We want to build a six-axis collaborative robot arm for MIG/MAG welding. Our dealers sell to small fabrication shops that can't find enough welders. A welder should show it a seam by pushing the arm along by hand, with less than 50 N, then stand beside it while it works. Plan on 800 a year. It's an upper-middle product: people pay for accuracy and uptime, but dealers need their margin, so no luxury.

It has to carry 12 kg at full stretch, with the load's centre 100 mm beyond the tool face, and reach at least 1.3 m from the base's centreline to that face. The tool face is ISO 9409-1-50-4-M6. The torch is a bought water-cooled 350 A machine torch, about 1 kg, held on its 32 mm body. I want at least 100°/s at the base and shoulder, 150°/s at the elbow and 200°/s in the wrist. Travel should be 150° either way at the shoulder and 300° everywhere else. The wire must come back to the same spot within 0.1 mm.

It stands on the customer's steel table, and every table has different holes. Keep the foot within 400 x 400 mm, plugs aside, and the fewer boxes next to the table the better. Two people lift it on, so 50 kg at most with torch and mounting. After service it has to go back where it was. Supply is 48 V DC, 600 W on average. Expect spatter, grinding dust and air up to 40 °C, and make it IP54. The operator needs a stop in the hand on at least 3 m of cable. We'll have it assessed to ISO 10218-1 and ISO/TS 15066.

# The design

## What full stretch asks of each joint

I put 760 mm between shoulder and elbow, 540 mm from elbow to wrist, and 127 mm from there to the tool face. The wrist stands 150 mm to the side, so the reach is √(1,427² + 150²) = 1,435 mm.

The payload weighs 118 N, and at worst the wrist's 150 mm offset lengthens its lever. Beyond the shoulder I estimate 18.5 kg of arm, centred 0.86 m out. The hardest dynamic case is a stop from 120°/s in 0.3 s at full stretch. With about 44 kg m² that takes 44 × 2.09 / 0.3 = 307 Nm on top of gravity.

| Axis | Static need | Drive, rated / peak |
|---|---|---|
| 1 base | none on a level table; 307 Nm to stop | 380 / 700 Nm |
| 2 shoulder | 118 × 1.534 + 156 = 337 Nm; 644 Nm to stop | 380 / 700 Nm |
| 3 elbow | 118 × 0.782 + 37 = 129 Nm | 144 / 360 Nm |
| 4 forearm | 118 × 0.272 + 5 = 37 Nm | 44 / 105 Nm |
| 5 wrist | 118 × 0.227 + 1 = 28 Nm | 44 / 105 Nm |
| 6 tool | small while the load is centred | 44 / 105 Nm |

Three drive sizes cover six axes.

## Choices that shape the arm

| Question | Chosen | Rejected, and why |
|---|---|---|
| Reducer | strain-wave gear | Planetary: one arcminute of backlash is 0.42 mm at 1,427 mm, against 0.1 mm allowed |
| Link layout | upper arm beside the forearm's plane | Both in one plane: the forearm strikes the upper arm before the elbow gets round |
| Feeling a hand | torque sensor on each output | Motor current: a 20% gear loss hides 11 of 55 Nm at axis 5, where 50 N at the tool face gives 6.4 Nm |
| Controller | inside the foot | Cabinet: one more box and cable by the table |
| Arm wiring | through hollow joints | Outside loops: open to spatter and snagging |

## A joint that is built on the bench

Each joint is a cartridge that slides into its shell and is screwed to a ledge. It holds a frameless motor, cup gear, crossed roller bearing, torque sensor, brake, two encoders and drive board.

- **Large:** size 40 gear at 120:1 and a 4 Nm motor. With 0.8 for losses, 4 × 120 × 0.8 = 384 Nm. At 2,400 rpm the joint turns at 120°/s.
- **Medium:** size 32 at 120:1. The elbow is small and shut, so I use 1.5 of the motor's 1.8 Nm: 144 Nm.
- **Small:** size 20 at 100:1 and 0.55 Nm, which gives 44 Nm.

The crossed roller bearing takes the tilting load, so the sensor's four spokes feel mainly torque. Gear and bearing suppliers must confirm the loads above.

The small gear's hub is held by six M4 screws on a 24 mm circle. At 7 kN each and friction of 0.15 they hold 6 × 7,000 × 0.15 × 0.012 = 76 Nm, less than the 105 Nm peak. The peak needs 0.21, and a diamond-coated shim gives about 0.5; all three sizes get one.

The brakes hold 8, 3 and 0.7 Nm at the motor. Even the small one gives 70 Nm through the gear, against 37 needed.

## Wires that survive a full turn

Power and two buses pass through a tube on each axis, the safety lines through all but the last. Loose, fine-stranded wires twist along their length, so the grips stand far apart. In the three larger joints 189 mm of wire takes up to 360°, or 1,905° per metre. In the three smaller ones 123 mm takes as much, or 2,927° per metre, in thinner wires. Both need a life test. To reach 189 mm, the elbow's cable bush has a 39 mm nose.

Through axes 1 to 3 power runs as three 1 mm² wires a pole, through axes 4 and 5 as three AWG22. The controller shares out 19 A continuously, 9.5 A of it to the wrist, so not all axes can work at their rating together.

## Shells, foot and table

The six shells are hollow aluminium castings. The upper arm has a 4.5 mm wall and narrows to about 113 mm. Even the whole shoulder moment of a stop there gives 644,000 / 40,000 = 16 MPa, where sand-cast A356 in T6 bears about 60 in fatigue, so strength doesn't limit it.

The foot stands on two T-slot rails joined by two cross rails. Four table brackets slide along the rails' outer slots, and a slot across each foot lets the table's screw sit nearer or farther out. Brackets that slide one way only would leave some tables to be drilled. These find holes 269 to 365 mm apart across the rails and 155 to 228 mm along them, so 300 × 200 mm on a grid of 50 or 100 mm.

A stop at full stretch pulls two brackets up with 644 / 0.215 / 2 = 1,500 N each. The M8 screw that holds each one to its rail gives 12,000 × 0.15 = 1,800 N by friction. Against tilting it gives 12,000 × 0.0225 = 270 Nm, where 1,500 × 0.075 = 113 Nm is needed. Along the rails all four hold 4 × 1,800 × 0.1075 = 774 Nm, above axis 1's 700 Nm peak.

Between foot and rails, four M8 screws at 12 kN hold 4 × 12,000 × 0.15 × 0.12 = 864 Nm by friction, above axis 1's 700 Nm peak. Two pins, one in a hole and one in a slot, put the foot back after service.

## Keeping welding current out of the bearings

A phenolic spacer parts the torch from the tool flange, with 38 mm of laminate between its two sets of metal fittings. At 35 mm the torch hose is too thick for the joints' tubes, 14 mm wide at most, so it slides through clips on three rods outside the arm.

## Pieces and processes at 800 a year

| Pieces | Material | Process and what it asks |
|---|---|---|
| Foot, shoulder, upper arm, elbow, forearm, wrist | A356 | sand cast on cores; draft, then milled seats |
| Link covers, wrist cover, side plate, grip cap | PC-ABS | moulded; even walls, and brass sleeves under the cover screws |
| Light ring; buttons | PC; NBR | moulded |
| Motor housings, bearing caps, output flanges, end ring | 6061-T6 | turned, drilled |
| Rotor shafts, torque sensors | 42CrMo4 | turned, milled, hardened, ground |
| Cable tubes | stainless 420 | turned, hardened, ground |
| Heat sinks, table brackets, torch arm and clamp | 6061-T6 | milled |
| Bottom plate, connector panel | 5052-H32 | laser-cut |
| Rails | 6063-T6 | extruded lengths, drilled or tapped |
| Tool flange; torch spacer | C45; phenolic laminate | turned, drilled |

Gears, motors, bearings, brakes, seals, code rings, torch, connectors and stop box are bought.

## Assembly and service

1. Build each cartridge. Slide drives 1 and 2 into the shoulder, 3 and 4 into the elbow.
2. Screw the foot to drive 1 from below, add the panels and the controller on its bottom plate, and bolt it to the rails.
3. Add upper arm, elbow, forearm and wrist, joining the harness at each step. Radial screws under thin bands hold the first three. Drive 5 goes in once the forearm is on, drive 6 once the wrist is.
4. Fit the tool end, then gaskets and covers, and last the torch and hose.

The controller and its main fuse are reached from below, so the arm must be lifted off. That costs uptime and stays open: the fuse must move to where it can be reached with the arm in place. When the foot goes back on its rails, it is turned clockwise against both pins each time, and only then are its screws tightened.

## Check against the brief

The changes still asked for, to travel, weight and the main fuse's place, aren't in the model that follows, and all hold up its release.

| Target | Verdict |
|---|---|
| 12 kg, centred 100 mm out | not yet shown: the worst static use is 90% (axis 3) and a stop takes 644 / 700 = 92% of axis 2's peak, both on estimated weights, to be worked out from the model; gear and bearing ratings to be confirmed |
| Reach 1.3 m | met, 1,435 mm |
| Speed 100 / 150 / 200°/s | met unloaded: 120, 180 and at least 234°/s. Above 95°/s the large motors give less than rated torque; that they still lift 12 kg at full stretch at 100°/s, with 337 / 96 = 3.5 Nm, has to be confirmed |
| Travel ±150° / ±300° | missed on a table: the joints allow ±170° and ±360°, but the elbow, 71 mm in radius, meets the table top at about 115° of shoulder travel (395 + 760 × cos 115° = 74 mm). The clipped hose limits the other axes too: its slack covers welding moves and one turn of axis 6. Question to the buyer: is that enough with the torch on? If not, the foot needs a stand of 360 mm (71 + 760 × cos 30° − 395 = 334 mm, and 26 mm of air), whose weight counts towards the 50 kg, the plugs and table brackets a place out of the upper arm's way (as drawn it meets a bracket at 45 + 106 = 151°, which leaves 1°, and less with the brackets slid farther apart), and the hose a new path |
| Return within 0.1 mm | to be tested |
| Hand push under 50 N | to be tested |
| Foot 400 × 400 mm | met, 398 × 350 mm with sockets and table brackets |
| 50 kg complete | missed: the budget was 49 kg, the estimate is 54 kg. At least 4 kg, plus what a stand would add, must come out of castings and drive housings. Whether their walls allow it has to be worked out, with stiffness and cooling; until then a hoist lifts it |
| Back in place after service | missed at the 0.1 mm that welding wants: up to 0.029 mm of play at each pin (g6 in H7), 120 mm apart, can move the tool by 0.058 / 120 × 1,435 = 0.69 mm, so taught seams need a check. Turning the foot against both pins takes up the play; how closely the tool then returns is to be tested |
| Any table's holes | met on grids of 50 and 100 mm, with holes 300 × 200 mm apart; missed on a table without four holes within the brackets' reach, which must be drilled. The buyer has still to say whether customers will do that; if not, clamps must replace the table screws |
| 48 V, 600 W average | voltage met; average to be tested on real welding cycles; 19 A is 912 W, so the controller must also cap the average at 12.5 A |
| IP54; 40 °C air | to be tested; the shut elbow is the warmest place |
| Tool face; 32 mm torch | met: four M6 on a 50 mm circle with a 63 mm pilot; clamp bored to 32 mm |
| Stop cable 3 m | met, about 4.1 m |
| ISO 10218-1, ISO/TS 15066 | to be tested; at full stretch 120°/s is 1.435 × 2.09 = 3.0 m/s, several times what a body may be struck with, so a speed limit beside people has to be worked out and built into the controller |
| Price level | not costed; the cost at 800 a year, with the dealer's margin, is to be worked out before release |

One more weak spot: the brakes have no hand lever. A key on the stop box frees them, but if the supply is lost it needs a 48 V battery on the supply socket. Someone could stay trapped, so each arm comes with that battery, to be kept charged beside the table, though it is one more box there. A freed shoulder lets the arm sink, so a label on the stop box says to prop it up before the key is turned.

design.py (build123d, millimetres) builds the pieces and their assembly, and ends with product, the parts list, where each made piece names the folder of its shop programs. Its other words: bodies: what moves as one, the first standing still; joins: how the copies of a body hold; joints: a tree, each at 0 in the pose drawn; couples: gears, screws, belts and cables; cables: drawn only; order: each copy with the way it comes from, and how far; show: about six seconds of the product at work; stands: false if it is held, hung or bolted down; mounted: what a wall, door or bench holds; beside: lies by the product; yearly: how many are made in a year; spec: the ratings, loads, sizes and flows of such a product; drives: what moves each axis; tools: tool points with their payload; harnesses: wires and cables with their ends, holds and runs, cut to length. Part 1 of 4:

FILE: design.py
"""Six-axis collaborative arm for 12 kg, with its controller in the base and a MIG/MAG torch."""
import math
from functools import cache
from typing import NamedTuple

from build123d import *

# ---------------------------------------------------------------- axes and pose
SHOULDER_HEIGHT, UPPER_ARM, FOREARM, WRIST_OFFSET, FLANGE_DISTANCE = 350, 760, 540, 150, 127
Q1, Q2, Q3, Q4, Q6 = -12.4, 45.1, 75, 0, -30
Q5 = 180 - Q2 - Q3
SEAM = 1  # gap between two links
PLAY = 0.04  # of a pilot in a turned bore, and of a bonded seat
GEAR_PLAY, BOND = 0.01, 0.02  # of the pilots that centre a gear's three parts on each other; of the bonded seats of bearings and code rings
SHELL_PLAY = 0.12  # of a pilot in the milled bore of a casting
TIGHT, TRACK_RELIEF = 0.006, 0.1  # of a ground journal in its ball bearing, the middle of k5; a seal's track lies below it, within h11
END_PLAY, SHIM = 0.2, 0.1  # behind the rotor's rear bearing; the friction shim on the flexspline
LEAD_IN, SPOT_FACE = 0.5, 1.5
COLUMN_FOOT, SKIRT, SKIRT_D = 218, 42, 180  # the skirt carries drive 1 down into the base
MOUTH_2, MOUTH_3, MOUTH_4, MOUTH_5, MOUTH_6 = 115, 100, 226, 84, 81  # from where the axes cross

# ---------------------------------------------------------------- skins
# Control rows of each link: y, z on the inside of its bend; y, z on the outside; half width.
SHOULDER_ROWS = ((96, -COLUMN_FOOT, -96, -COLUMN_FOOT, 96), (96, -185, -96, -175, 96), (96, -130, -96, -90, 96),
                 (96, -108, -96, -10, 96), (97, -100, -90, 56, 96), (100, -97, -56, 90, 96), (106, -96, 10, 96, 96),
                 (111, -96, 75, 96, 96), (MOUTH_2, -96, MOUTH_2, 96, 96))
UPPER_ARM_ROWS = ((MOUTH_2 + SEAM, 96, MOUTH_2 + SEAM, -96, 96), (128, 96, 132, -96, 96), (148, 96, 168, -96, 96),
                  (160, 100, 222, -93, 94), (166, 118, 270, -54, 88), (160, 156, 281, 40, 74), (142, 212, 274, 189, 61),
                  (131, 380, 251, 370, 60), (125, 520, 239, 520, 57), (124, 625, 235, 650, 56), (126, 672, 232, 740, 60),
                  (127, 686, 221, 802, 67), (123, 689, 180, 831, 71), (110, 689, 128, 831, 71),
                  (MOUTH_3 + SEAM, 689, MOUTH_3 + SEAM, 831, 71))
ELBOW_ROWS = ((56, MOUTH_4, -56, MOUTH_4, 56), (56, 190, -56, 185, 56), (58, 125, -59, 100, 58), (60, 90, -64, 15, 63),
              (64, 75, -62, -40, 67), (73, 71, -36, -66, 70), (85, 71, 12, -70, 71), (95, 71, 66, -71, 71),
              (MOUTH_3, 71, MOUTH_3, -71, 71))
FOREARM_START = MOUTH_4 + SEAM - FOREARM
FOREARM_ROWS = ((-56, FOREARM_START, 56, FOREARM_START, 56), (-56, -270, 56, -265, 56), (-51, -170, 55, -150, 52),
                (-45, -90, 56, -50, 49), (-47, -62, 58, 10, 50), (-55, -53, 42, 46, 52), (-66, -52, -3, 53, 52),
                (-78, -52, -55, 52, 52), (-MOUTH_5, -52, -MOUTH_5, 52, 52))
WRIST_D, WRIST_FACE = 104, WRIST_OFFSET - MOUTH_5 - SEAM
WRIST_ROWS = ((52, -MOUTH_6, -52, -MOUTH_6, 52), (52, -73, -52, -62, 52), (52, -62, -53, -15, 53), (52, -55, -55, 45, 54),
              (54, -52, -45, 54, 54), (58, -52, 15, 52, 53), (62, -52, 48, 52, 52), (WRIST_FACE, -52, WRIST_FACE, 52, 52))
SHOULDER_WALL, ARM_WALL, ELBOW_WALL, FOREARM_WALL, WRIST_WALL, BASE_WALL, COVER_WALL = 4.5, 4.5, 4, 3.5, 8, 5, 2.5
# Tie bridges in the upper arm, each within a hand's reach of a mouth: y, z of the top, and its lean
BRIDGES = {"lower": (254, 130, 5), "upper": (212, 635, 5)}
BRIDGE_LENGTH, BRIDGE_W, BRIDGE_BAR, BRIDGE_EYE = 18, 6, 5, 11
BAND, BAND_GAP, BAND_GLUE = 0.8, 0.6, 0.05
RED_RING_D, RED_RING_BORE, RED_RING_W = 112.4, 106, 7
GASKET, GASKET_GAP, GASKET_INSET, RIM_DEPTH = 1.5, 1, 0.5, 7  # closed-cell foam, squeezed by a third
COVER_BOSS, COVER_WELL = 10.5, 6.2  # round and over each cover screw
COVER_SEAT, WRIST_SEAT, SLEEVE_HEAD = 1.5, 2, 0.5  # the depths of the spot faces on which the sleeves stand, and the height of their heads


class Sleeve(NamedTuple):
    """A knurled brass compression limiter. The screw clamps it to the casting, and its head keeps the plastic down."""
    m: float
    bore: float
    outside: float
    head: float
    length: float  # under the head
    screw: int  # its length

    name = property(lambda s: f"Cover sleeve M{s.m}x{s.length}")

    def hole(self, depth):
        """The outline of its drafted hole, from that depth up to the head; the narrow end grips it."""
        mouth = self.outside + 0.03
        return (0, -depth), (mouth - 0.018 * depth, -depth), (mouth, 0)


COVER_SLEEVE, PLATE_SLEEVE, WRIST_SLEEVE = Sleeve(3, 3.3, 4.5, 6, 5.5, 12), Sleeve(3, 3.3, 4.5, 6, 3, 10), Sleeve(2.5, 2.7, 3.8, 4.8, 8, 12)
COVER_FLOOR, WRIST_FLOOR = COVER_SLEEVE.length - COVER_SEAT, WRIST_SLEEVE.length - WRIST_SEAT


class Opening(NamedTuple):
    """A cover's seat: an arc from one (y, z) to another, across the whole link."""
    rows: tuple
    start: tuple
    end: tuple
    sag: float
    rim: float
    gasket_hole: float
    screws: tuple  # x, y about the middle of the chord


SHOULDER_OPENING = Opening(SHOULDER_ROWS, (-96, -142), (22, 95), 35, 16, 6,
                           ((0, -122), *((side * x, y) for x, y in ((68, -83), (86, 0), (74, 84)) for side in (1, -1)), (0, 122)))
ELBOW_OPENING = Opening(ELBOW_ROWS, (-13, -67), (-59, 114), 19, 13, 6,
                        ((0, -86), *((side * x, y) for x, y in ((48, -61), (54, -2), (40, 52)) for side in (1, -1)), (0, 84)))
WRIST_OPENING = Opening(WRIST_ROWS, (-52, -55), (50, 52), 9, 6.5, 4.8, ())
BOTTLE_D, BOTTLE_SHOULDER, BOTTLE_TOP, BOTTLE_TOP_D, BOTTLE_SKIRT = 91, 50, 77, 76, 15
WRIST_SCREWS = ((0, -48.5), *((side * x, y) for x, y in ((47, -12.5), (48.8, 15)) for side in (1, -1)))
CAP_WAIST, CAP_WAIST_D, CAP_RIM, CAP_RIM_D, CAP_SADDLE, CAP_WALL = 100, 68, 116, 84, 150, 2
LIGHT_RING, LID_D, LID = 4, 74, 1.5
BUTTON_Z, BUTTON_W, BUTTON_H, BUTTON_SEAT = 91, 34, 22, 30
CAP_BOARD_D, CAP_BOARD_Z, CAP_POSTS, CAP_PLUG = 54, 87, ((0, 19), (0, -19)), (10, 0)

# ---------------------------------------------------------------- base
RAIL, RAIL_LENGTH, RAIL_SLOT, RAIL_LIP, RAIL_CORE, RAIL_AHEAD, CROSS_RAIL_Y = 45, 300, 10.2, 4, 18, 175, 60
BRACKET, BRACKET_FOOT, BRACKET_WALL, BRACKET_RIB, BRACKET_Y = 42, 90, 8, 4, 92
BRACKET_SLOT = (13, 27, 75)  # its width, and how near and how far from the rail a table screw can stand
BOLT_PITCH, BOLT_FLOOR, POCKET_W, POCKET_BLEND = 170, 14, 34, 2.5
FOOT_PIN, FOOT_PIN_Y, FOOT_PIN_PROUD, FOOT_PIN_COLLAR, FOOT_PIN_STUD = 8, 60, 10, (16, 3), 11  # two pins, in slot nuts of one rail
FOOT_SLOT, FOOT_PAD = 4, (22, 16)  # the travel of the second pin in its slot; width and height of the pads for both
BOTTOM_PLATE = 4
BASE_D, BASE_TOP, WELL_D = 272, SHOULDER_HEIGHT - COLUMN_FOOT - SEAM, SKIRT_D + 2
BASE_FLARE = ((134, 56), (127, 77), (111, 98), (99, 117), (96, BASE_TOP))  # radius, height
DECK_TOP = BASE_TOP - SKIRT
WIPER, DRAIN_D, DRAIN_ANGLES = (187, 4), 4, (45, 135)  # a wiper shuts the well; its floor drains into the rear bolt pockets
DECK_RING, DECK_GROOVE = (130, 2.5), (3.3, 1.9)  # an O-ring under the torque sensor, outside its screws; the groove's width and depth
BOX_END, BOX_W, BOX_H, BOX_R, BOX_BLEND = -180, 98, 76, 16, 14
PANEL_W, PANEL_H, PANEL_T, PANEL_Z, PANEL_RIM = 88, 64, 2, 39, 8
PANEL_SCREWS = tuple((x, y) for x in (-39.5, 39.5) for y in (-20, 20))
POWER_SOCKET, SIGNAL_SOCKETS = (19, 0), ((-24, 12), (-24, -12), (-4, -12), (-4, 12))
SIDE_W, SIDE_H, SIDE_Z, SIDE_SEAT, SIDE_RIM, GROMMET_HOLE, ENTRY_SLEEVE = 80, 58, 41, 120, 12, 20, 22
SIDE_SCREWS = tuple((x, y) for x in (-33, 33) for y in (-22, 20))
FLOOR_SCREWS = ((126, 0), (52, 115), (-52, 115), (50, -116), (-50, -116), (-160, 41), (-160, -41))
BOARD = 1.6
POWER_BOARD, POWER_BOARD_X, POWER_BOARD_Z = (166, 116), -11, 12
CONTROL_BOARD, CONTROL_BOARD_AT, CONTROL_POST = (90, 56), (27, 30), 21
CONTROL_HOLES = tuple((x, y) for x in (-40, 40) for y in (-23, 23))
STACK_POSTS = tuple((CONTROL_BOARD_AT[0] + x, side * CONTROL_BOARD_AT[1] + y) for side in (1, -1) for x, y in CONTROL_HOLES)
POWER_PLUGS = {"supply": (-67, -22), "drives": (-26, 12), "resistor": (-40, 42), "task": (-24, 39), "safety": (-24, -42), "arm": (-24, -3), "io": (-70, 20),
               "stop output": (-70, 2), "relays": (-34, -44)}
TASK_PLUGS, SAFETY_PLUGS = {"link": (-39, 0), "ethernet": (-26, -16)}, {"link": (-39, -5), "stop box": (-22, -21), "guard": (-28, 18), "relays": (-30, -5)}
END_POSTS = ((-89, 45), (-89, -45))
SHUNT, SHUNT_FOOT, SHUNT_AT, SHUNT_HOLES = (65, 27, 24), (47, 2.5), (0, 88), tuple((x, y) for x in (-17.5, 17.5) for y in (-18.5, 18.5))
EARTH_AT, EARTH_BOSS = (-80, 0), (20, 6)  # a boss under the deck keeps the thread blind
STOP_BOX_AT, STOP_BOX = (136, -296), (76, 130, 56)

# ---------------------------------------------------------------- tool end, measured from the mouth of drive 6
FLANGE_FACE = FLANGE_DISTANCE - MOUTH_6
END_RING_D, END_RING_END, END_RING_BORE, FLANGE_D, FLANGE_T, FLANGE_CIRCLE = 103, 40, 80, 97, 5, 87
END_RING_LIP, END_RING_STEP = 6, 0.4
ISO_PILOT, ISO_RECESS, ISO_CIRCLE, ISO_PIN = 63, 31.5, 50, 6  # ISO 9409-1-50-4-M6
TOOL_POST, TOOL_POST_ANGLES, TOOL_SOCKET_ANGLE, TOOL_SOCKET_Z = 8, (112.5, 247.5, 337.5), 70, 24
TOOL_PLUGS = {"power": (-24, 1), "bus": (2, -24), "socket": (24, 6)}
ADAPTER_D, ADAPTER_END, ADAPTER_PIN_D, ADAPTER_PIN = 78, 60, 30, 26
SPACER_NECK_D, SPACER_D, SPACER_STEP, SPACER_END, CROSS_SCREW_Z, CROSS_SCREW_ANGLE = 49, 55, 90, 149, 73, -35
TORCH_ARM_W, TORCH_ARM_H, TORCH_ARM_BACK, TORCH_ARM_SCREWS = 30, 26, 24, ((-14, 0), (14, 0))
TORCH_ARM_PINS, INSERT_D, INSERT = ((0, -9), (0, 9)), 12, 15
TORCH_AT, TORCH_TILT, TORCH_D, TORCH_HANDLE = (160, 179), 28, 32, 146
CLAMP_W, CLAMP_H, CLAMP_BACK, CLAMP_FRONT, CLAMP_GAP, CLAMP_SCREW_Y, SADDLE_SCREW_Y = 60, 28, 30, 23, 1, 23, 7
CAP_CORNER, SADDLE_CORNER = 12, (CLAMP_W - TORCH_ARM_W) / 2
NECK_D, NECK_START, NECK_STRAIGHT, NECK_R, NECK_BEND, NOZZLE_D, NOZZLE = 18, 42, 75, 110, 26, 25, 76
TORCH_PLUG, TORCH_PLUG_FROM, TORCH_PLUG_WAY = 165, (-180, -328, 26), (6, 1, 0)
COOLANT_D, NIPPLE_D, NIPPLE = 7, 14, 26
HOSE_D, STRAP_W, STRAP_T, LINING, EAR, EAR_GAP, CLAMP_BOSS = 35, 18, 2, 3, 18, 10, 14
PIPE_CLAMPS = {"Wide": 124, "Narrow": 113, "Hose": HOSE_D}

# ---------------------------------------------------------------- drives
PITCH = {2.5: 0.45, 3: 0.5, 4: 0.7, 5: 0.8, 6: 1, 8: 1.25, 10: 1.5, 12: 1.75}
CLEAR = {2.5: 2.9, 3: 3.4, 4: 4.5, 5: 5.5, 6: 6.6, 8: 9, 10: 11}
HEAD = {2.5: 4.5, 3: 5.5, 4: 7, 5: 8.5, 6: 10, 8: 13, 10: 16}
KEY = {2.5: 2, 3: 2.5, 4: 3, 5: 4, 6: 5, 8: 6, 10: 8}
WASHERS = {4: (4.3, 9, 0.8), 6: (6.4, 12, 1.6), 8: (8.4, 21, 4)}  # bore, outside, thickness
SENSOR_FACE, SPOKE_FACE, BALL_BEARING_W, CAP_PILOT, CAP_LIP, CODE_RING, BOARD_GAP, WAVE_WEB = 3, 1, 7, 2, 1.5, 2, 5, 3
SHAFT_SEAL_W, OUTPUT_SEAL_W, NOTCH_W, DOWEL_PROUD, POST_STUD, POST_THREAD, TUBE_STEP = 3, 4, 11, 3, 4, 7, 0.5
REGISTER, TUBE_BEARING_W, SHAFT_TAIL, FLATS_BEHIND = 2, 4, 2.5, 0.7  # the shaft ends SHAFT_TAIL inside the brake; its flats begin FLATS_BEHIND the bearing cap
SINK_X, SINK_Y, SINK_WALL, SINK_SHELF, SINK_SCREWS, SINK_WELL, SINK_RELIEF, GAP_PAD = (-29, 9), 19, 6.5, 2.5, (2, -22), 1.5, 2.5, 1


def polar(r, angle):
    return r * math.cos(math.radians(angle)), r * math.sin(math.radians(angle))


class Bolts(NamedTuple):
    circle: float
    m: float
    count: int
    length: float
    start: float = 0

    @property
    def at(self):
        return tuple(polar(self.circle / 2, self.start + 360 * k / self.count) for k in range(self.count))


class CodeRing(NamedTuple):
    """The master track's diameter follows from its pole pairs and the reader's pole width; the nonius track lies 3.6 further in, and the reader between them."""
    bore: float
    outside: float
    pairs: int
    pole: float
    reader: str

    reader_r = property(lambda r: r.pairs * r.pole / math.pi - 1.8)


MOTOR_RING = CodeRing(42, 55, 64, 1.28, "iC-MU")


class Core(NamedTuple):
    """What lies round the hollow axis; the large and the medium drive share theirs."""
    name: str
    tube: float
    tube_bore: float
    shaft_bore: float
    cup_pilot: float
    front: tuple  # bearing: name, bore, outside
    rear: tuple
    tube_bearing: tuple
    tube_seal: float
    square: tuple  # the brake's hub: across flats, across corners, length
    wave: Bolts
    posts: Bolts
    joint_ring: CodeRing
    board: float
    notch: float
    header: tuple
    grommet: float
    bundle: float

    seal_track = property(lambda c: c.front[1] - TRACK_RELIEF)


WIDE = Core("Wide", 17, 14, 21, 25, ("6808", 40, 52), ("6806", 30, 42), ("6703", 17, 23), 23, (36, 44, 6), Bolts(32, 4, 4, 10, 45), Bolts(80, 3, 3, 14, 60),
            CodeRing(20, 34, 32, 1.5, "iC-MU150"), 88, 32, (0, 35), 14, 5.8)
SLIM = Core("Slim", 12, 9.5, 15, 17, ("6805", 25, 37), ("6804", 20, 32), ("6701", 12, 18), 16, (24, 30, 4), Bolts(20.5, 2.5, 4, 8, 45), Bolts(64, 2.5, 3, 12, 60),
            CodeRing(16, 29, 32, 1.28, "iC-MU"), 72, 24, (0, 29), 10, 4)
DRIVE_PLUGS = {WIDE: {"power in": (20, 18), "power out": (-23, 30.5), "bus in": (6, 14), "bus out": (-8, 14), "motor": (12, -13), "brake": (27.8, 0), "winding": (20.9, 0), "torque": (14, 0)},
               SLIM: {"power in": (8, 15), "power out": (20, 10.5), "bus in": (-2, 16), "bus out": (-15.5, 15), "motor": (12.5, -11), "brake": (19, 0), "winding": (12, 0), "torque": (-26, 11),
                      "cap": (25, -13), "tool": (21, 19)}}


class Drive(NamedTuple):
    """A joint cartridge. Its z is the axis, 0 the shell's mouth, and the output looks toward +z."""
    name: str
    core: Core
    shell: float
    gear: int
    ratio: int
    bearing: tuple  # bore, rollers, outside, width
    rim: float  # the sensor's rim, its two depths, the circle and width of its windows, and the neck of the spokes between them
    rim_back: float
    hub_back: float
    window: tuple
    spoke: float
    flange: float
    body: float
    spline: tuple  # outside, width
    cup: tuple  # outside, length, boss, boss thickness
    wall: float
    stator: tuple  # outside, bore, stack, end turns
    motor_body: float
    cap: float
    brake: tuple  # outside, width, screw seat
    lead: tuple  # radius, hole
    nose: float  # of the cable bush; it lengthens the stretch of wire that twists
    spigot: tuple  # outside, bore, length, web
    dowel: float
    outer: Bolts
    keeper: float
    inner: Bolts
    hub: Bolts
    spline_bolts: Bolts
    cap_bolts: Bolts
    brake_bolts: Bolts
    radial: Bolts

    mouth = property(lambda s: s.bearing[2] + SHELL_PLAY)  # the bearing is bought to size, so the bore gives the play
    bearing_back = property(lambda s: -s.rim_back - s.bearing[3])
    register = property(lambda s: s.bearing[2] - 3)
    ledge = property(lambda s: s.bearing_back - s.flange)
    outer_seat = property(lambda s: -s.rim_back - s.outer.m - 1)
    hub_seat = property(lambda s: SPOKE_FACE - s.hub.m - 0.3)
    gear_back = property(lambda s: -s.hub_back - s.cup[1])
    shaft_front = property(lambda s: s.gear_back + 3.5)
    wall_back = property(lambda s: s.gear_back - s.wall)
    journal_end = property(lambda s: s.wall_back + BALL_BEARING_W)
    seal_back = property(lambda s: s.gear_back - SHAFT_SEAL_W)
    stack_front = property(lambda s: s.wall_back - s.stator[3] - 1)
    stack_back = property(lambda s: s.stack_front - s.stator[2])
    housing_back = property(lambda s: s.stack_back - s.stator[3] - CAP_PILOT - 0.5)
    cap_back = property(lambda s: s.housing_back - s.cap)
    rear_bearing = property(lambda s: s.cap_back + CAP_LIP)
    brake_back = property(lambda s: s.cap_back - s.brake[1])
    post = property(lambda s: s.brake[1] + 7)
    encoder_board = property(lambda s: s.cap_back - s.post)
    drive_board = property(lambda s: s.encoder_board - BOARD - BOARD_GAP)
    sink_bore = property(lambda s: max(s.brake[0], s.core.board - 2 * SINK_RELIEF) + 1)
    sink_back = property(lambda s: s.drive_board + GAP_PAD)
    sink_screws = property(lambda s: tuple((x, math.sqrt((s.sink_bore / 2 + 2.7) ** 2 - x * x)) for x in SINK_SCREWS))
    web_face = property(lambda s: SENSOR_FACE + s.spigot[3])
    radial_z = property(lambda s: SEAM + s.spigot[2] / 2)
    band_seat = property(lambda s: s.shell - 2 * (BAND + BAND_GLUE))
    keepers = property(lambda s: Bolts(s.outer.circle, s.outer.m, 2, s.keeper, s.outer.start + 180 / s.outer.count))
    dowel_at = property(lambda s: (polar(s.inner.circle / 2, 180 / s.inner.count),))


LARGE = Drive("Large", WIDE, shell=192, gear=40, ratio=120, bearing=(108, 138, 172, 18), rim=140, rim_back=7, hub_back=12, window=(85, 16), spoke=4,
              flange=8, body=143, spline=(135, 15), cup=(104, 53, 64, 12), wall=16, stator=(115, 74, 25, 6), motor_body=130, cap=6,
              brake=(100, 18, 10), lead=(44, 9), nose=10, spigot=(176, 156, 22, 10), dowel=6, outer=Bolts(158, 6, 12, 30), keeper=18,
              inner=Bolts(120, 6, 12, 30), hub=Bolts(50, 8, 8, 16), spline_bolts=Bolts(120, 6, 12, 25), cap_bolts=Bolts(122.5, 4, 4, 14, 45),
              brake_bolts=Bolts(88, 4, 3, 16, 30), radial=Bolts(0, 6, 12, 16, 15))
MEDIUM = Drive("Medium", WIDE, shell=142, gear=32, ratio=120, bearing=(86, 108, 133, 15), rim=110, rim_back=6, hub_back=10, window=(68, 12), spoke=2.5,
               flange=7, body=115, spline=(110, 12), cup=(83, 44, 52, 8), wall=13, stator=(85, 53, 18, 4), motor_body=100, cap=6,
               brake=(72, 14, 6), lead=(36, 9), nose=39, spigot=(128, 110, 18, 7), dowel=5, outer=Bolts(123, 4, 12, 25), keeper=16,
               inner=Bolts(96, 5, 8, 25), hub=Bolts(40, 6, 8, 12), spline_bolts=Bolts(100, 5, 12, 20), cap_bolts=Bolts(93, 3, 4, 12, 45),
               brake_bolts=Bolts(63, 3, 3, 12, 30), radial=Bolts(0, 5, 8, 16, 22.5))
SMALL = Drive("Small", SLIM, shell=112, gear=20, ratio=100, bearing=(54, 75, 96, 12), rim=77, rim_back=5, hub_back=7, window=(42, 8), spoke=1.8,
              flange=5, body=76, spline=(70, 7.5), cup=(52, 33.5, 32, 7), wall=11, stator=(60, 38, 12, 3), motor_body=72, cap=5,
              brake=(56, 11, 7), lead=(25.5, 7), nose=6, spigot=(100, 84, 20, 6), dowel=4, outer=Bolts(88, 3, 12, 20, 15), keeper=12,
              inner=Bolts(62, 4, 8, 20), hub=Bolts(24, 4, 6, 10), spline_bolts=Bolts(62, 3, 12, 12), cap_bolts=Bolts(66, 2.5, 4, 10, 45),
              brake_bolts=Bolts(48, 2.5, 3, 12, 30), radial=Bolts(0, 4, 8, 12, 22.5))
DRIVES = (LARGE, LARGE, MEDIUM, SMALL, SMALL, SMALL)

# ---------------------------------------------------------------- frames
FLIP = Rot(180, 0, 0)
AT_BASE = Pos(0, 0, RAIL)
AT_SHOULDER = AT_BASE * Rot(0, 0, Q1) * Pos(0, 0, SHOULDER_HEIGHT)
AT_UPPER_ARM = AT_SHOULDER * Rot(0, Q2, 0)
AT_ELBOW = AT_UPPER_ARM * Pos(0, 0, UPPER_ARM) * Rot(0, Q3, 0)
AT_FOREARM = AT_ELBOW * Rot(0, 0, Q4) * Pos(0, 0, FOREARM)
AT_WRIST = AT_FOREARM * Rot(0, Q5 + 180, 0) * Pos(0, -WRIST_OFFSET, 0)


def frame(origin, z, x):
    return Plane(origin, x_dir=x, z_dir=z).location


# Each drive's place in the shell that holds it, and in the link that its output is screwed to.
SEAT_1 = frame((0, 0, -COLUMN_FOOT - SKIRT), (0, 0, -1), (0, -1, 0))
SEAT_2 = frame((0, MOUTH_2, 0), (0, 1, 0), (0, 0, -1))
SEAT_3 = frame((0, MOUTH_3, 0), (0, 1, 0), (0, 0, 1))
SEAT_4 = frame((0, 0, MOUTH_4), (0, 0, 1), (0, -1, 0))
SEAT_5 = frame((0, -MOUTH_5, 0), (0, -1, 0), (0, 0, -1))
SEAT_6 = frame((0, 0, -MOUTH_6), (0, 0, -1), (0, -1, 0))
OUT_1 = frame((0, 0, DECK_TOP + SEAM), (0, 0, -1), (1, 0, 0))
OUT_2 = SEAT_2
OUT_3 = Pos(0, 0, UPPER_ARM) * SEAT_3
OUT_4 = Pos(0, 0, -FOREARM) * SEAT_4
OUT_5 = Pos(0, WRIST_OFFSET, 0) * SEAT_5
AT_TOOL = AT_WRIST * frame((0, 0, -MOUTH_6), (0, 0, -1), (-1, 0, 0)) * Rot(0, 0, Q6)
ON_PANEL = frame((BOX_END, 0, PANEL_Z), (-1, 0, 0), (0, -1, 0))
ON_SIDE = frame((0, -SIDE_SEAT, SIDE_Z), (0, -1, 0), (1, 0, 0))
ON_TORCH = Pos(TORCH_AT[0], 0, TORCH_AT[1]) * Rot(0, -TORCH_TILT, 0)
UP = (Align.CENTER, Align.CENTER, Align.MIN)


def radial(angle, r, z):
    """A place on a cylinder, with its z pointing outward."""
    return Rot(0, 0, angle) * Pos(r, 0, z) * Rot(0, 90, 0)


def point(at, x=0, y=0, z=0):
    return [round(v, 3) for v in (at * Pos(x, y, z)).position]


def way(at, x=0, y=0, z=1):
    return [round(v, 7) for v in (at * Pos(x, y, z)).position - at.position]


# ---------------------------------------------------------------- features
def corners(outline):
    """Radius and z of each corner of a turned outline; a row is (diameter, z) or (diameter, z, chamfer)."""
    plain, out = [Vector(row[0] / 2, row[1]) for row in outline], []
    for k, (row, p) in enumerate(zip(outline, plain)):
        out += [p + (q - p).normalized() * row[2] for q in (plain[k - 1], plain[(k + 1) % len(plain)])] if len(row) > 2 else [p]
    return [(p.X, p.Y) for p in out]


def half_section(outline):
    with BuildSketch(Plane.XZ) as sketch:
        with BuildLine():
            Polyline(corners(outline), close=True)
        make_face()
    return sketch.sketch


def turned(outline):
    with BuildPart() as part:
        revolve(half_section(outline), Axis.Z)
    return part.part


def ring(bore, outside, z0, z1):
    return [(bore, z0), (outside, z0), (outside, z1), (bore, z1)]


class Holes(NamedTuple):
    """Like holes; each place has its z pointing out of the mouth."""
    name: str
    places: tuple
    kind: str  # drill, tap, ream, or face for a flat seat
    d: float
    depth: float
    through: bool = True
    well: tuple = ()  # counterbore: diameter, depth
    sink: float = 0  # countersink diameter
    fine: float = 0

    pitch = property(lambda h: h.fine or PITCH[h.d])
    pilot = property(lambda h: {"drill": h.d, "face": h.d, "ream": h.d - 0.2}.get(h.kind) or round(h.d - h.pitch, 2))
    pilot_depth = property(lambda h: h.depth + (0 if h.through or h.kind == "drill" else 1 if h.kind == "ream" else 2 * h.pitch))


def facing(points, z, up=1, at=Location()):
    return tuple(at * Pos(x, y, z) * (Location() if up > 0 else FLIP) for x, y in points)


def blind_taps(name, places, m, engaged, **more):
    return Holes(name, places, "tap", m, math.ceil(2 * (engaged + 1.5 * PITCH[m])) / 2, False, **more)


def drill(*sets, over=0.0):
    """Cuts the holes in the part being built; over clears what stands above a mouth."""
    for h in sets:
        mouth = [(h.well[0], over), (h.well[0], -h.well[1]), (h.d, -h.well[1])] if h.well else [(h.d, over)]
        if h.sink:
            mouth = [(h.sink + 2 * over, over), (h.d, (h.d - h.sink) / 2)]
        step = [(h.pilot, -h.depth), (h.pilot, -h.pilot_depth)] if h.pilot_depth > h.depth else []
        tip = 0 if h.through else h.pilot * 0.18
        cutter = turned([(0, over), *mouth, (h.d, -h.depth), *step, (0, -h.pilot_depth - tip)])
        with Locations(*h.places):
            add(cutter, mode=Mode.SUBTRACT)


def spans(rows):
    """The Bezier spans of the cubic spline that has these control rows."""
    count = len(rows) - 3
    knots = [0] * 3 + list(range(count + 1)) + [count] * 3

    def blend(k, at):
        d = list(rows[k:k + 4])
        for r, t in enumerate(at, 1):
            for j in range(3, r - 1, -1):
                a = (t - knots[j + k]) / (knots[j + k + 4 - r] - knots[j + k])
                d[j] = [(1 - a) * p + a * q for p, q in zip(d[j - 1], d[j])]
        return d[3]

    return [[blend(k, [k] * (3 - i) + [k + 1] * i) for i in range(4)] for k in range(count)]


def inset_rows(rows, wall):
    """The rows of the room inside a wall; it runs 1 past both ends."""
    out = []
    for k, row in enumerate(rows):
        sides = []
        for i in (0, 2):
            p, across = Vector(row[i:i + 2]), (Vector(row[2 - i:4 - i]) - Vector(row[i:i + 2])).normalized()
            legs = [(Vector(rows[j + 1][i:i + 2]) - Vector(rows[j][i:i + 2])).normalized() for j in (k - 1, k) if 0 <= j < len(rows) - 1]
            if len(legs) == 1:
                p += across * wall + legs[0] * (1 if k else -1)
            else:
                along = (legs[0] + legs[1]).normalized()
                normal = Vector(-along.Y, along.X)
                p += normal * math.copysign(wall / math.sqrt(along.dot(legs[0])), normal.dot(across))
            sides += [p.X, p.Y]
        out.append((*sides, row[4] - wall))
    return out


@cache
def skin(rows, wall=0):
    """A smooth bent body of oval sections, or with a wall the room inside it."""
    rows = inset_rows(rows, wall) if wall else rows
    weights = [3, 1, 1, 3]

    def half_oval(row, side):
        yi, zi, yo, zo, half = row
        return [(0, yi, zi), (2 * side * half, yi, zi), (2 * side * half, yo, zo), (0, yo, zo)]

    faces = [Face.make_bezier_surface([half_oval(row, side) for row in span], [weights] * 4) for span in spans(rows) for side in (1, -1)]
    faces += [Face(Wire([Edge.make_bezier(*half_oval(row, side), weights=weights) for side in (1, -1)])) for row in (rows[0], rows[-1])]
    return Solid(Shell(faces))


# ---------------------------------------------------------------- cover seats
def seat_frame(o):
    """In the middle of the chord, with z toward the cover."""
    a, b = Vector(0, *o.start), Vector(0, *o.end)
    return frame((a + b) / 2, Vector(1, 0, 0).cross(b - a), (1, 0, 0))


def seat_radius(o):
    return math.dist(o.start, o.end) ** 2 / (8 * o.sag) + o.sag / 2


def seat_height(o, y):
    return seat_radius(o) - o.sag - math.sqrt(seat_radius(o) ** 2 - y * y)


def over_seat(o, lift=0):
    """All that lies more than lift above the seat, in the seat's frame."""
    return Solid.make_cylinder(seat_radius(o) - lift, 400, Plane((-200, 0, seat_radius(o) - o.sag), x_dir=(0, 0, 1), z_dir=(1, 0, 0)))


@cache
def seat_edge(o, count=36):
    """Points round the line where the seat meets the skin, anticlockwise, in the seat's frame."""
    cap = (seat_frame(o).inverse() * skin(o.rows)) & over_seat(o)
    edge = cap.faces().filter_by(GeomType.CYLINDER)[0].outer_wire()
    first = edge.param_at_point(edge.vertices().sort_by(Axis.Y)[0].center())
    points = [edge.position_at((first + k / count) % 1) for k in range(count)]
    return points if points[1].X > 0 else [points[0], *points[:0:-1]]


def seat_points(o, inset):
    edge, out = seat_edge(o), []
    for k, p in enumerate(edge):
        along = edge[(k + 1) % len(edge)] - edge[k - 1]
        out.append(Vector(p.X, p.Y) + Vector(-along.Y, along.X).normalized() * inset)
    return out


def seat_prism(o, inset, sides=1):
    line = Edge.make_spline(seat_points(o, inset), periodic=True)
    outline = Face(Wire([line.trim(k / sides, (k + 1) / sides) for k in range(sides)] if sides > 1 else [line]))
    return Pos(0, 0, -o.sag - 20) * Solid.extrude(outline, (0, 0, o.sag + 40))


def cover_rim(o):
    """The ledge inside a shell that a cover is screwed to."""
    with BuildPart() as part:
        add(seat_prism(o, -8))
        add(over_seat(o, -RIM_DEPTH), mode=Mode.INTERSECT)
        add(seat_prism(o, o.rim), mode=Mode.SUBTRACT)
    return seat_frame(o) * part.part


def cover_places(o, lift=0):
    return tuple(Pos(x, y, seat_height(o, y) + lift) for x, y in o.screws)


def rim_holes(o):
    return Holes("cover screws", tuple(seat_frame(o) * at for at in cover_places(o)), "tap", 3, RIM_DEPTH + 2.5, well=(5, COVER_SEAT))


def gasket_places(o):
    """Square to the seat, where the screws pass the middle of the gasket."""
    spots = [at.position for at in cover_places(o, GASKET / 2) or [seat_frame(o).inverse() * at for at in wrist_screw_places(0.6 * GASKET)]]
    return [Pos(p) * Rot(math.degrees(math.asin(p.Y / seat_radius(o))), 0, 0) for p in spots]


def make_gasket(o):
    with BuildPart() as wall:
        add(seat_prism(o, GASKET_INSET, 4))
        add(over_seat(o), mode=Mode.INTERSECT)
        add(seat_prism(o, o.rim + 2, 4), mode=Mode.SUBTRACT)
    with BuildPart() as part:
        thicken(wall.faces().filter_by(GeomType.CYLINDER)[0], -GASKET)
        with Locations(*gasket_places(o)):
            Cylinder(o.gasket_hole / 2, 6, mode=Mode.SUBTRACT)
    return part.part


def cover_bosses(o):
    boss = turned([(0, -8), (COVER_BOSS, -8), (COVER_BOSS + 2, 70), (0, 70)])
    return [at * boss for at in cover_places(o)]


def cover_wells(o):
    well = turned([*COVER_SLEEVE.hole(9), (COVER_WELL, 0), (COVER_WELL + 1.6, 80), (0, 80)])
    return [at * well for at in cover_places(o, COVER_FLOOR)]


@cache
def cover_room(o):
    with BuildPart() as part:
        add(seat_frame(o).inverse() * skin(o.rows, COVER_WALL))
        add(over_seat(o, -1), mode=Mode.INTERSECT)
        add(cover_bosses(o), mode=Mode.SUBTRACT)
    return part.solids().sort_by(SortBy.VOLUME)[-1]


@cache
def cover_outside(o):
    with BuildPart() as part:
        add(seat_frame(o).inverse() * skin(o.rows))
        add(over_seat(o, -2), mode=Mode.INTERSECT)
        add(cover_wells(o), mode=Mode.SUBTRACT)
    return part.part


def make_cover(o):
    with BuildPart() as part:
        add(cover_outside(o))
        add(over_seat(o, GASKET_GAP), mode=Mode.INTERSECT)
        add(cover_room(o), mode=Mode.SUBTRACT)
    return part.part


# ---------------------------------------------------------------- shells
def mouth_holes(s, at):
    return blind_taps("drive screws", facing(s.outer.at, s.ledge, at=at), s.outer.m, s.outer.length - s.outer_seat + s.ledge)


def ledge_back(s):
    return s.ledge - math.ceil(mouth_holes(s, Location()).pilot_depth + 2)


def mouth(s, outside, stock=0):
    """The collar in a shell that takes a drive: its bore, and the ledge with the threads."""
    bore, throat = s.mouth - 2 * stock, s.body + 1 - 2 * stock
    lip = [(bore, 2)] if stock else [(bore + 4 + 2 * LEAD_IN, 2), (bore, -LEAD_IN)]
    return turned([*lip, (bore, s.ledge + stock), (throat, s.ledge + stock), (throat, ledge_back(s)), (outside, ledge_back(s) - 6), (outside, 2)])


def socket(s, stock=0):
    """The collar in a link that takes an output flange, with its shoulder."""
    bore, floor, outside = s.spigot[0] - 2 * stock, SEAM + s.spigot[2], s.shell - 2
    lip = [(bore, -1)] if stock else [(bore + 4 + 2 * LEAD_IN, -1), (bore, SEAM + LEAD_IN)]
    return turned([*lip, (bore, floor - stock), (s.spigot[0] - 7, floor - stock), (s.spigot[0] - 7, floor + 3), (outside, floor + 9), (outside, -1)])


def band_step(s):
    return turned(ring(s.band_seat, s.shell + 6, 0, SEAM + s.spigot[2]))


def radial_places(s, d, at=Location()):
    return tuple(at * radial(s.radial.start + 360 * k / s.radial.count, d / 2, s.radial_z) for k in range(s.radial.count))


def socket_holes(s, at):
    return Holes("radial screws", radial_places(s, s.band_seat, at), "drill", s.radial.m + 0.2, (s.band_seat - s.spigot[0]) / 2 + 1,
                 sink=round(2.24 * s.radial.m + 1, 1))


def hollow(rows, wall, *collars):
    with BuildPart() as part:
        add(skin(rows, wall))
        for collar in collars:
            add(collar, mode=Mode.SUBTRACT)
    return part.solids().sort_by(SortBy.VOLUME)[-1]


def shoulder_room(stock=0):
    with BuildPart() as part:
        add(skin(SHOULDER_ROWS, SHOULDER_WALL))
        add(SEAT_1 * turned(ring(0, SKIRT_D - 4, 1, -SKIRT - 4)))
        for seat in (SEAT_1, SEAT_2):
            add(seat * mouth(LARGE, LARGE.shell - 3, stock), mode=Mode.SUBTRACT)
        add(cover_rim(SHOULDER_OPENING), mode=Mode.SUBTRACT)
    return part.solids().sort_by(SortBy.VOLUME)[-1]


def make_shoulder_housing():
    with BuildPart() as part:
        add(skin(SHOULDER_ROWS))
        add(SEAT_1 * turned([(0, 0), (SKIRT_D, 0, LEAD_IN), (SKIRT_D, -SKIRT - 1), (0, -SKIRT - 1)]))
        add(seat_frame(SHOULDER_OPENING) * over_seat(SHOULDER_OPENING), mode=Mode.SUBTRACT)
        add(shoulder_room(), mode=Mode.SUBTRACT)
        drill(mouth_holes(LARGE, SEAT_1), mouth_holes(LARGE, SEAT_2))
        drill(rim_holes(SHOULDER_OPENING), over=3)
    return part.part


ON_BRIDGES = {name: Pos(0, y, z) * Rot(lean, 0, 0) for name, (y, z, lean) in BRIDGES.items()}


def tie_bridge():
    """A fin with an eye, in the parting plane of the core; the harness lies along z on its top."""
    with BuildPart() as part:
        with BuildSketch(Plane.YZ) as sketch:
            Polygon((0, BRIDGE_LENGTH / 2), (0, -BRIDGE_LENGTH / 2), (26, -BRIDGE_LENGTH - 4), (26, BRIDGE_LENGTH + 4), align=None)
            fillet(sketch.vertices().group_by(Axis.X)[0], 4)
            with Locations((BRIDGE_BAR + BRIDGE_EYE / 2, 0)):
                Circle(BRIDGE_EYE / 2, mode=Mode.SUBTRACT)
        extrude(amount=BRIDGE_W / 2, both=True, taper=3)
    return part.part


def upper_arm_room(stock=0):
    return hollow(UPPER_ARM_ROWS, ARM_WALL, OUT_2 * socket(LARGE, stock), OUT_3 * socket(MEDIUM, stock), *(at * tie_bridge() for at in ON_BRIDGES.values()))


def make_upper_arm():
    with BuildPart() as part:
        add(skin(UPPER_ARM_ROWS))
        add(upper_arm_room(), mode=Mode.SUBTRACT)
        for s, at in ((LARGE, OUT_2), (MEDIUM, OUT_3)):
            add(at * band_step(s), mode=Mode.SUBTRACT)
            drill(socket_holes(s, at), over=0.3)
    return part.part


def elbow_room(stock=0):
    return hollow(ELBOW_ROWS, ELBOW_WALL, SEAT_3 * mouth(MEDIUM, MEDIUM.shell - 2, stock), SEAT_4 * mouth(SMALL, SMALL.shell - 2, stock), cover_rim(ELBOW_OPENING))


def make_elbow_housing():
    with BuildPart() as part:
        add(skin(ELBOW_ROWS))
        add(seat_frame(ELBOW_OPENING) * over_seat(ELBOW_OPENING), mode=Mode.SUBTRACT)
        add(elbow_room(), mode=Mode.SUBTRACT)
        add(SEAT_4 * turned(ring(RED_RING_BORE - 0.1, RED_RING_D + 6, 1, -RED_RING_W)), mode=Mode.SUBTRACT)
        drill(mouth_holes(MEDIUM, SEAT_3), mouth_holes(SMALL, SEAT_4))
        drill(rim_holes(ELBOW_OPENING), over=3)
    return part.part


def forearm_room(stock=0):
    return hollow(FOREARM_ROWS, FOREARM_WALL, OUT_4 * socket(SMALL, stock), SEAT_5 * mouth(SMALL, WRIST_D - 2, stock))


def make_forearm():
    with BuildPart() as part:
        add(skin(FOREARM_ROWS))
        add(forearm_room(), mode=Mode.SUBTRACT)
        add(OUT_4 * band_step(SMALL), mode=Mode.SUBTRACT)
        drill(socket_holes(SMALL, OUT_4), over=0.3)
        drill(mouth_holes(SMALL, SEAT_5))
    return part.part


def cable_hole(s):
    return s.window[0] + 4


def output_holes(s, at=Location()):
    """In whatever is screwed to a torque sensor; the blind hole traps the dowel."""
    return (Holes("output screws", facing(s.inner.at, s.web_face, at=at), "drill", CLEAR[s.inner.m], s.spigot[3]),
            Holes("dowel hole", facing(s.dowel_at, SENSOR_FACE, -1, at), "drill", s.dowel + 0.1, DOWEL_PROUD + 0.5, False))


def washer_seats(m, places):
    """Cut through the cast skin."""
    return Holes("washer seats", places, "face", WASHERS[m][1] + 1, SPOT_FACE)


def output_seats(s, at):
    return washer_seats(s.inner.m, facing(s.inner.at, s.web_face, at=at))


def output_recess(s, depth):
    return turned([(0, 0), (s.rim + 2 + 2 * LEAD_IN, 0), (s.rim, SEAM + LEAD_IN), (s.rim, SENSOR_FACE), (cable_hole(s), SENSOR_FACE), (cable_hole(s), depth), (0, depth)])


def wrist_room(stock=0):
    return hollow(WRIST_ROWS, WRIST_WALL, SEAT_6 * turned([(SMALL.body + 1 - 2 * stock, 2), (SMALL.body + 1 - 2 * stock, ledge_back(SMALL)),
                                                          (END_RING_D, ledge_back(SMALL) - 6), (END_RING_D, 2)]),
                  OUT_5 * turned(ring(0, END_RING_D, -2, SMALL.web_face)))


def wrist_bore(stock=0):
    bore = SMALL.mouth - 2 * stock
    lip = [(bore, 2)] if stock else [(bore + 4 + 2 * LEAD_IN, 2), (bore, -LEAD_IN)]
    return SEAT_6 * turned([(0, 2), *lip, (bore, SMALL.ledge + stock), (0, SMALL.ledge + stock)])


def wrist_screw_places(lift=0):
    """Upright, where the screws pass the seat."""
    o = WRIST_OPENING
    centre = (seat_frame(o) * Pos(0, 0, seat_radius(o) - o.sag)).position
    return tuple(Pos(x, y, centre.Z - math.sqrt(seat_radius(o) ** 2 - (y - centre.Y) ** 2) + lift) for x, y in WRIST_SCREWS)


def wrist_rim_holes():
    return blind_taps("cover screws", wrist_screw_places(), 2.5, 12 - WRIST_FLOOR - SLEEVE_HEAD, well=(4, WRIST_SEAT))


def make_wrist_housing():
    with BuildPart() as part:
        add(skin(WRIST_ROWS))
        add(seat_frame(WRIST_OPENING) * over_seat(WRIST_OPENING), mode=Mode.SUBTRACT)
        add(wrist_room(), mode=Mode.SUBTRACT)
        add(wrist_bore(), mode=Mode.SUBTRACT)
        add(OUT_5 * output_recess(SMALL, SMALL.web_face + 1), mode=Mode.SUBTRACT)
        drill(mouth_holes(SMALL, SEAT_6), *output_holes(SMALL, OUT_5))
        drill(wrist_rim_holes(), output_seats(SMALL, OUT_5), over=3)
    return part.part


def bottle_d(z):
    """The wrist cover narrows upward by its draft."""
    return BOTTLE_D - (z + BOTTLE_SHOULDER) * 0.02


def bottle(wall=0):
    with BuildPart() as part:
        with BuildSketch(Plane.XZ):
            with BuildLine():
                neck, top = (bottle_d(BOTTLE_SHOULDER) / 2 - wall, BOTTLE_SHOULDER), (BOTTLE_TOP_D / 2 - wall * 0.6, BOTTLE_TOP - wall)
                Polyline(top, (0, top[1]), (0, -MOUTH_6), (bottle_d(-MOUTH_6) / 2 - wall, -MOUTH_6), neck)
                TangentArc(neck, top, tangent=(-0.01, 1))
            make_face()
        revolve(axis=Axis.Z)
    return part.part


def skirt(wall=0):
    """The bevel from the wrist housing's rim up to the cover's barrel."""
    edge = [(seat_frame(WRIST_OPENING) * Pos(p)).position for p in seat_edge(WRIST_OPENING)]
    crest = [Vector(p.X, p.Y).normalized() * (bottle_d(p.Z) / 2 - max(0, p.Z - 35) / 8) + Vector(0, 0, p.Z + BOTTLE_SKIRT) for p in edge]
    low, high = ([p + (q - p) * t - (Vector(p.X, p.Y).normalized() + Vector(0, 0, 0.4)) * wall for p, q in zip(edge, crest)] for t in (-0.15, 1.2))
    foot = [p - Vector(0, 0, 20) for p in low]
    loops = [foot, low, high, *([Vector(p.X, p.Y).normalized() * 38 + Vector(0, 0, p.Z) for p in loop] for loop in (high, foot))]
    lines = [Edge.make_spline(loop, periodic=True, parameters=list(range(len(loop) + 1))) for loop in loops]
    return Solid(Shell([Face.make_surface_from_curves(a, b) for a, b in zip(lines, lines[1:] + lines[:1])]))


@cache
def wrist_cover_outside():
    with BuildPart() as part:
        add(bottle())
        add(skirt())
        with Locations(*facing(CAP_POSTS, BOTTLE_TOP)):
            add(turned([(0, -1), (11.5, -1), (11, CAP_BOARD_Z - BOTTLE_TOP), (0, CAP_BOARD_Z - BOTTLE_TOP)]))
        with Locations(*wrist_screw_places(WRIST_FLOOR)):
            add(turned([(0, -9.5), (6.95, -9.5), (6.6, 0), (0, 0)]))
            add(turned([*WRIST_SLEEVE.hole(10), (4.9, 0), (5.3, 20), (0, 20)]), mode=Mode.SUBTRACT)
    return part.part


@cache
def wrist_cover_room():
    with BuildPart() as part:
        add(skirt(COVER_WALL))
        with Locations(*wrist_screw_places(-30)):
            Cone(3.6, 4.4, 50, align=UP, mode=Mode.SUBTRACT)
        add(bottle(COVER_WALL))
        add(turned([(0, BOTTLE_TOP - 4), (22.2, BOTTLE_TOP - 4), (22, BOTTLE_TOP), (0, BOTTLE_TOP)]))
        with Locations(*facing(CAP_POSTS, CAP_BOARD_Z)):
            add(turned([(0, -15), (7, -15), (6.6, -COVER_WALL), (3.3, -COVER_WALL), (3.2, 0), (0, 0)]))
    return part.part


def make_wrist_cover():
    with BuildPart() as part:
        add(wrist_cover_outside())
        add(wrist_cover_room(), mode=Mode.SUBTRACT)
        add(seat_frame(WRIST_OPENING) * over_seat(WRIST_OPENING, GASKET_GAP), mode=Mode.INTERSECT)
    return part.part


def over_saddle(lift=0):
    """All that lies more than lift above the grip cap's saddle-shaped rim."""
    return Solid.make_cylinder(CAP_SADDLE - lift, 300, Plane((0, -150, CAP_RIM + CAP_SADDLE), x_dir=(0, 0, 1), z_dir=(0, 1, 0)))


def waisted():
    with BuildPart() as part:
        with BuildSketch(Plane.XZ):
            with BuildLine():
                foot, rim = (BOTTLE_TOP_D / 2, BOTTLE_TOP + 1), (CAP_RIM_D / 2, CAP_RIM - 1)
                top = (CAP_RIM_D / 2 - 2, CAP_RIM + 12)
                ThreePointArc(foot, (CAP_WAIST_D / 2, CAP_WAIST - 5), rim)
                Polyline(rim, top, (0, top[1]), (0, BOTTLE_TOP), (foot[0], BOTTLE_TOP), foot)
            make_face()
        revolve(axis=Axis.Z)
    return Rot(0, 0, 45) * part.part


ON_BUTTONS = tuple(frame((side * BUTTON_SEAT, 0, BUTTON_Z), (side, 0, 0), (0, side, 0)) for side in (1, -1))

def grip_cap_outside():
    with BuildPart() as part:
        add(waisted())
        for at in ON_BUTTONS:
            with BuildSketch(Plane(at)):
                Ellipse(BUTTON_W / 2 + 0.2, BUTTON_H / 2 + 0.2)
            with BuildSketch(Plane(at).offset(10)):
                Ellipse(BUTTON_W / 2 + 0.5, BUTTON_H / 2 + 0.5)
            loft(mode=Mode.SUBTRACT)
        with Locations(*ON_BUTTONS):
            Cone(3.3, 3.5, 6, mode=Mode.SUBTRACT)
    return part.part


def grip_cap_rooms():
    """Under and over the web at the waist."""
    with BuildPart() as lower:
        revolve(half_section([(0, BOTTLE_TOP), (BOTTLE_TOP_D - 2 * CAP_WALL - 1, BOTTLE_TOP), (CAP_WAIST_D - 2 * CAP_WALL, BUTTON_Z - 2),
                              (CAP_WAIST_D - 2 * CAP_WALL - 0.6, CAP_WAIST), (26, CAP_WAIST), (25.8, CAP_WAIST + CAP_WALL), (0, CAP_WAIST + CAP_WALL)]), Axis.Z)
        with Locations(*(at * Pos(0, 0, -CAP_WALL) * Rot(-1, 0, 0) for at in ON_BUTTONS)):
            Box(60, 40, 12, align=UP, mode=Mode.SUBTRACT)
        with Locations(*facing(CAP_POSTS, CAP_BOARD_Z + BOARD)):
            add(turned([(2.3, 0), (6, 0), (6.4, 13), (0, 13), (0, 10), (2.1, 10)]), mode=Mode.SUBTRACT)
    with BuildPart() as upper:
        revolve(half_section([(0, CAP_WAIST + CAP_WALL), (2 * BUTTON_SEAT - 5, CAP_WAIST + CAP_WALL), (2 * BUTTON_SEAT - 3, CAP_WAIST + 4.5), (CAP_WAIST_D - 2, CAP_WAIST + 5),
                              (CAP_RIM_D - 7, CAP_RIM - 1), (CAP_RIM_D - 6, CAP_RIM + 12), (0, CAP_RIM + 12)]), Axis.Z)
    return lower.part, upper.part


def make_grip_cap():
    with BuildPart() as part:
        add(grip_cap_outside())
        add(over_saddle(), mode=Mode.SUBTRACT)
        for room in grip_cap_rooms():
            add(room, mode=Mode.SUBTRACT)
    return part.part


def saddle_disc(d, z0, z1, taper):
    with BuildPart() as part:
        with Locations((0, 0, CAP_RIM - 1)):
            Cone(d / 2, d / 2 + taper, 16, align=UP)
        add(over_saddle(z0), mode=Mode.INTERSECT)
        add(over_saddle(z1), mode=Mode.SUBTRACT)
    return part.part


def make_light_ring():
    with BuildPart() as part:
        add(saddle_disc(CAP_RIM_D + 1.5, 0, LIGHT_RING, -0.6))
        add(saddle_disc(LID_D + 0.3, LIGHT_RING - LID, LIGHT_RING + 2, 0.3), mode=Mode.SUBTRACT)
    return part.part


def make_cap_lid():
    return saddle_disc(LID_D, LIGHT_RING - LID, LIGHT_RING + 0.5, -0.3)


def make_button():
    with BuildPart() as part:
        with BuildSketch():
            Ellipse(BUTTON_W / 2, BUTTON_H / 2)
        with BuildSketch(Plane.XY.offset(12)):
            Ellipse(BUTTON_W / 2 - 1, BUTTON_H / 2 - 1)
        loft()
        with Locations((0, 0, -BUTTON_SEAT - 6)):
            Sphere(CAP_WAIST_D / 2 + 9, rotation=(90, 0, 0), mode=Mode.INTERSECT)
        Cone(8, 7, 3.5, align=UP, mode=Mode.SUBTRACT)
        with Locations((0, 0, -2.5)):
            Cone(2.3, 2.6, 7, align=UP)  # presses the switch
    return part.part


def red_ring_outline():
    return [(RED_RING_BORE, 0), (RED_RING_D, 0, 0.3), (RED_RING_D, -RED_RING_W, 0.3), (RED_RING_BORE, -RED_RING_W, 0.3)]


def make_red_ring():
    return turned(red_ring_outline())


def band_angle(s):
    return 360 - math.degrees(2 * BAND_GAP / s.shell)


def make_band(s):
    """Lies over the radial screws of a joint."""
    with BuildPart() as part:
        revolve(half_section(ring(s.shell - 2 * BAND, s.shell, SEAM, SEAM + s.spigot[2] - 0.3)), Axis.Z, band_angle(s))
    return part.part


# ---------------------------------------------------------------- base
BOLTS_AT = tuple((x * BOLT_PITCH / 2, y * BOLT_PITCH / 2) for x in (-1, 1) for y in (-1, 1))
FOOT_PINS, FOOT_PIN_DEPTH = tuple((BOLT_PITCH / 2, side * FOOT_PIN_Y) for side in (-1, 1)), FOOT_PIN_PROUD - BOTTOM_PLATE + 0.5
CEILING, SENSOR_SEAT = DECK_TOP + SEAM - LARGE.web_face, DECK_TOP + SEAM - SENSOR_FACE
EARTH_SEAT = CEILING - EARTH_BOSS[1] + SPOT_FACE


def bell(wall=0, foot=BOTTOM_PLATE):
    with BuildPart() as part:
        with BuildSketch(Plane.XZ):
            with BuildLine():
                flare = [(r - wall * 1.1, z - wall * 0.3) for r, z in BASE_FLARE]
                Spline(flare, tangents=((-0.04, 1), (-0.06, 1)))
                Polyline(flare[-1], (0, flare[-1][1]), (0, foot), (BASE_D / 2 - wall - (foot - BOTTOM_PLATE) / 26, foot), flare[0])
            make_face()
        revolve(axis=Axis.Z)
    return part.part


def connector_box(wall, end, foot):
    """Its sides lean in by the draft; its end is upright."""
    with BuildPart() as part:
        with BuildSketch(Plane.YZ.offset(end)) as section:
            half, top = BOX_W / 2 - wall, BOX_H - wall
            Polygon((-half + foot / 30, foot), (half - foot / 30, foot), (half - top / 30, top), (-half + top / 30, top), align=None)
            fillet(section.vertices().group_by(Axis.Y)[-1], BOX_R - wall)
        extrude(amount=-end - 100)
    return part.part


def bolt_pockets(grow=0, floor=BOLT_FLOOR):
    with BuildPart() as part:
        with BuildSketch(Plane.XY.offset(floor)):
            with Locations((math.hypot(*BOLTS_AT[0]) + 20, 0)):
                SlotCenterToCenter(40, POCKET_W + 2 * grow)
        extrude(amount=BASE_TOP, taper=-1.2)
    return [Rot(0, 0, angle) * part.part for angle in (45, 135, 225, 315)]


def base_outside(stock=0):
    with BuildPart() as part:
        add(bell(foot=-10))
        add(connector_box(0, BOX_END - 2 * stock, -10))
        fillet([e for e in part.edges(Select.NEW) if e.center().Z > 0], BOX_BLEND)
        split(bisect_by=Plane.XY.offset(BOTTOM_PLATE - stock))
        add(bolt_pockets(), mode=Mode.SUBTRACT)
        fillet([e for e in part.edges(Select.NEW) if e.center().Z > BOLT_FLOOR + 1], POCKET_BLEND)
    return part.part


@cache
def base_room():
    with BuildPart() as part:
        add(bell(BASE_WALL, 0))
        add(connector_box(BASE_WALL, BOX_END, 0))
        split(bisect_by=Plane((BOX_END + 6, 0, 0), z_dir=(1, 0, -0.03)))
        split(bisect_by=Plane.XY.offset(DECK_TOP + 10), keep=Keep.BOTTOM)
        add(turned([(0, CEILING), (WELL_D + 2 * BASE_WALL, CEILING, 3), (WELL_D + 2 * BASE_WALL + 3, BASE_TOP), (0, BASE_TOP)]), mode=Mode.SUBTRACT)
        add(bolt_pockets(BASE_WALL + 3, -1), mode=Mode.SUBTRACT)
        with BuildSketch(Plane.XY.offset(-1)):
            with Locations((0, -SIDE_SEAT - 15)):
                RectangleRounded(SIDE_W + 10, 40, 3)
        extrude(amount=BASE_TOP, taper=-1.5, mode=Mode.SUBTRACT)
        with Locations(*facing(FLOOR_SCREWS, -1)):
            Cone(6, 8.5, 100, align=UP, mode=Mode.SUBTRACT)
        with BuildSketch(Plane.XY.offset(FOOT_PAD[1])):
            with Locations(*((x, y + math.copysign(10, y)) for x, y in FOOT_PINS)):
                SlotCenterToCenter(20 + FOOT_SLOT, FOOT_PAD[0], rotation=90)
        extrude(amount=-FOOT_PAD[1] - 1, taper=-1.5, mode=Mode.SUBTRACT)
        with Locations((*EARTH_AT, CEILING - EARTH_BOSS[1])):
            Cone(EARTH_BOSS[0] / 2, EARTH_BOSS[0] / 2 + 2, EARTH_BOSS[1] + 1, align=UP, mode=Mode.SUBTRACT)
    return part.solids().sort_by(SortBy.VOLUME)[-1]


def foot_slot():
    """It lies along the line of the two pins, so their pitch needn't be exact."""
    with BuildSketch() as sketch:
        with Locations(FOOT_PINS[1]):
            SlotCenterToCenter(FOOT_SLOT, FOOT_PIN, rotation=90)
    return sketch.sketch


def base_holes():
    return {"under": (blind_taps("bottom plate screws", facing(FLOOR_SCREWS, BOTTOM_PLATE, -1), 4, 8.5),
                      Holes("bolt holes", facing(BOLTS_AT, BOTTOM_PLATE, -1), "drill", CLEAR[8], BOLT_FLOOR - BOTTOM_PLATE),
                      Holes("pin hole", facing(FOOT_PINS[:1], BOTTOM_PLATE, -1), "ream", FOOT_PIN, FOOT_PIN_DEPTH, False),
                      output_seats(LARGE, OUT_1), Holes("seat of the earth lug", facing([EARTH_AT], EARTH_SEAT - SPOT_FACE, -1), "face", 16, SPOT_FACE)),
            "top": (washer_seats(8, facing(BOLTS_AT, BOLT_FLOOR)),),
            "jig": (Holes("drains", tuple(radial(angle, WELL_D / 2 + 12, DECK_TOP + 1) for angle in DRAIN_ANGLES), "drill", DRAIN_D, 18, False),
                    blind_taps("earth screw", facing([EARTH_AT], EARTH_SEAT, -1), 5, 9)),
            "panel": (Holes("panel screws", facing(PANEL_SCREWS, 0, at=ON_PANEL), "tap", 3, 8.5),),
            "side": (Holes("side plate screws", facing(SIDE_SCREWS, 0, at=ON_SIDE), "tap", 3, 7.5),)}
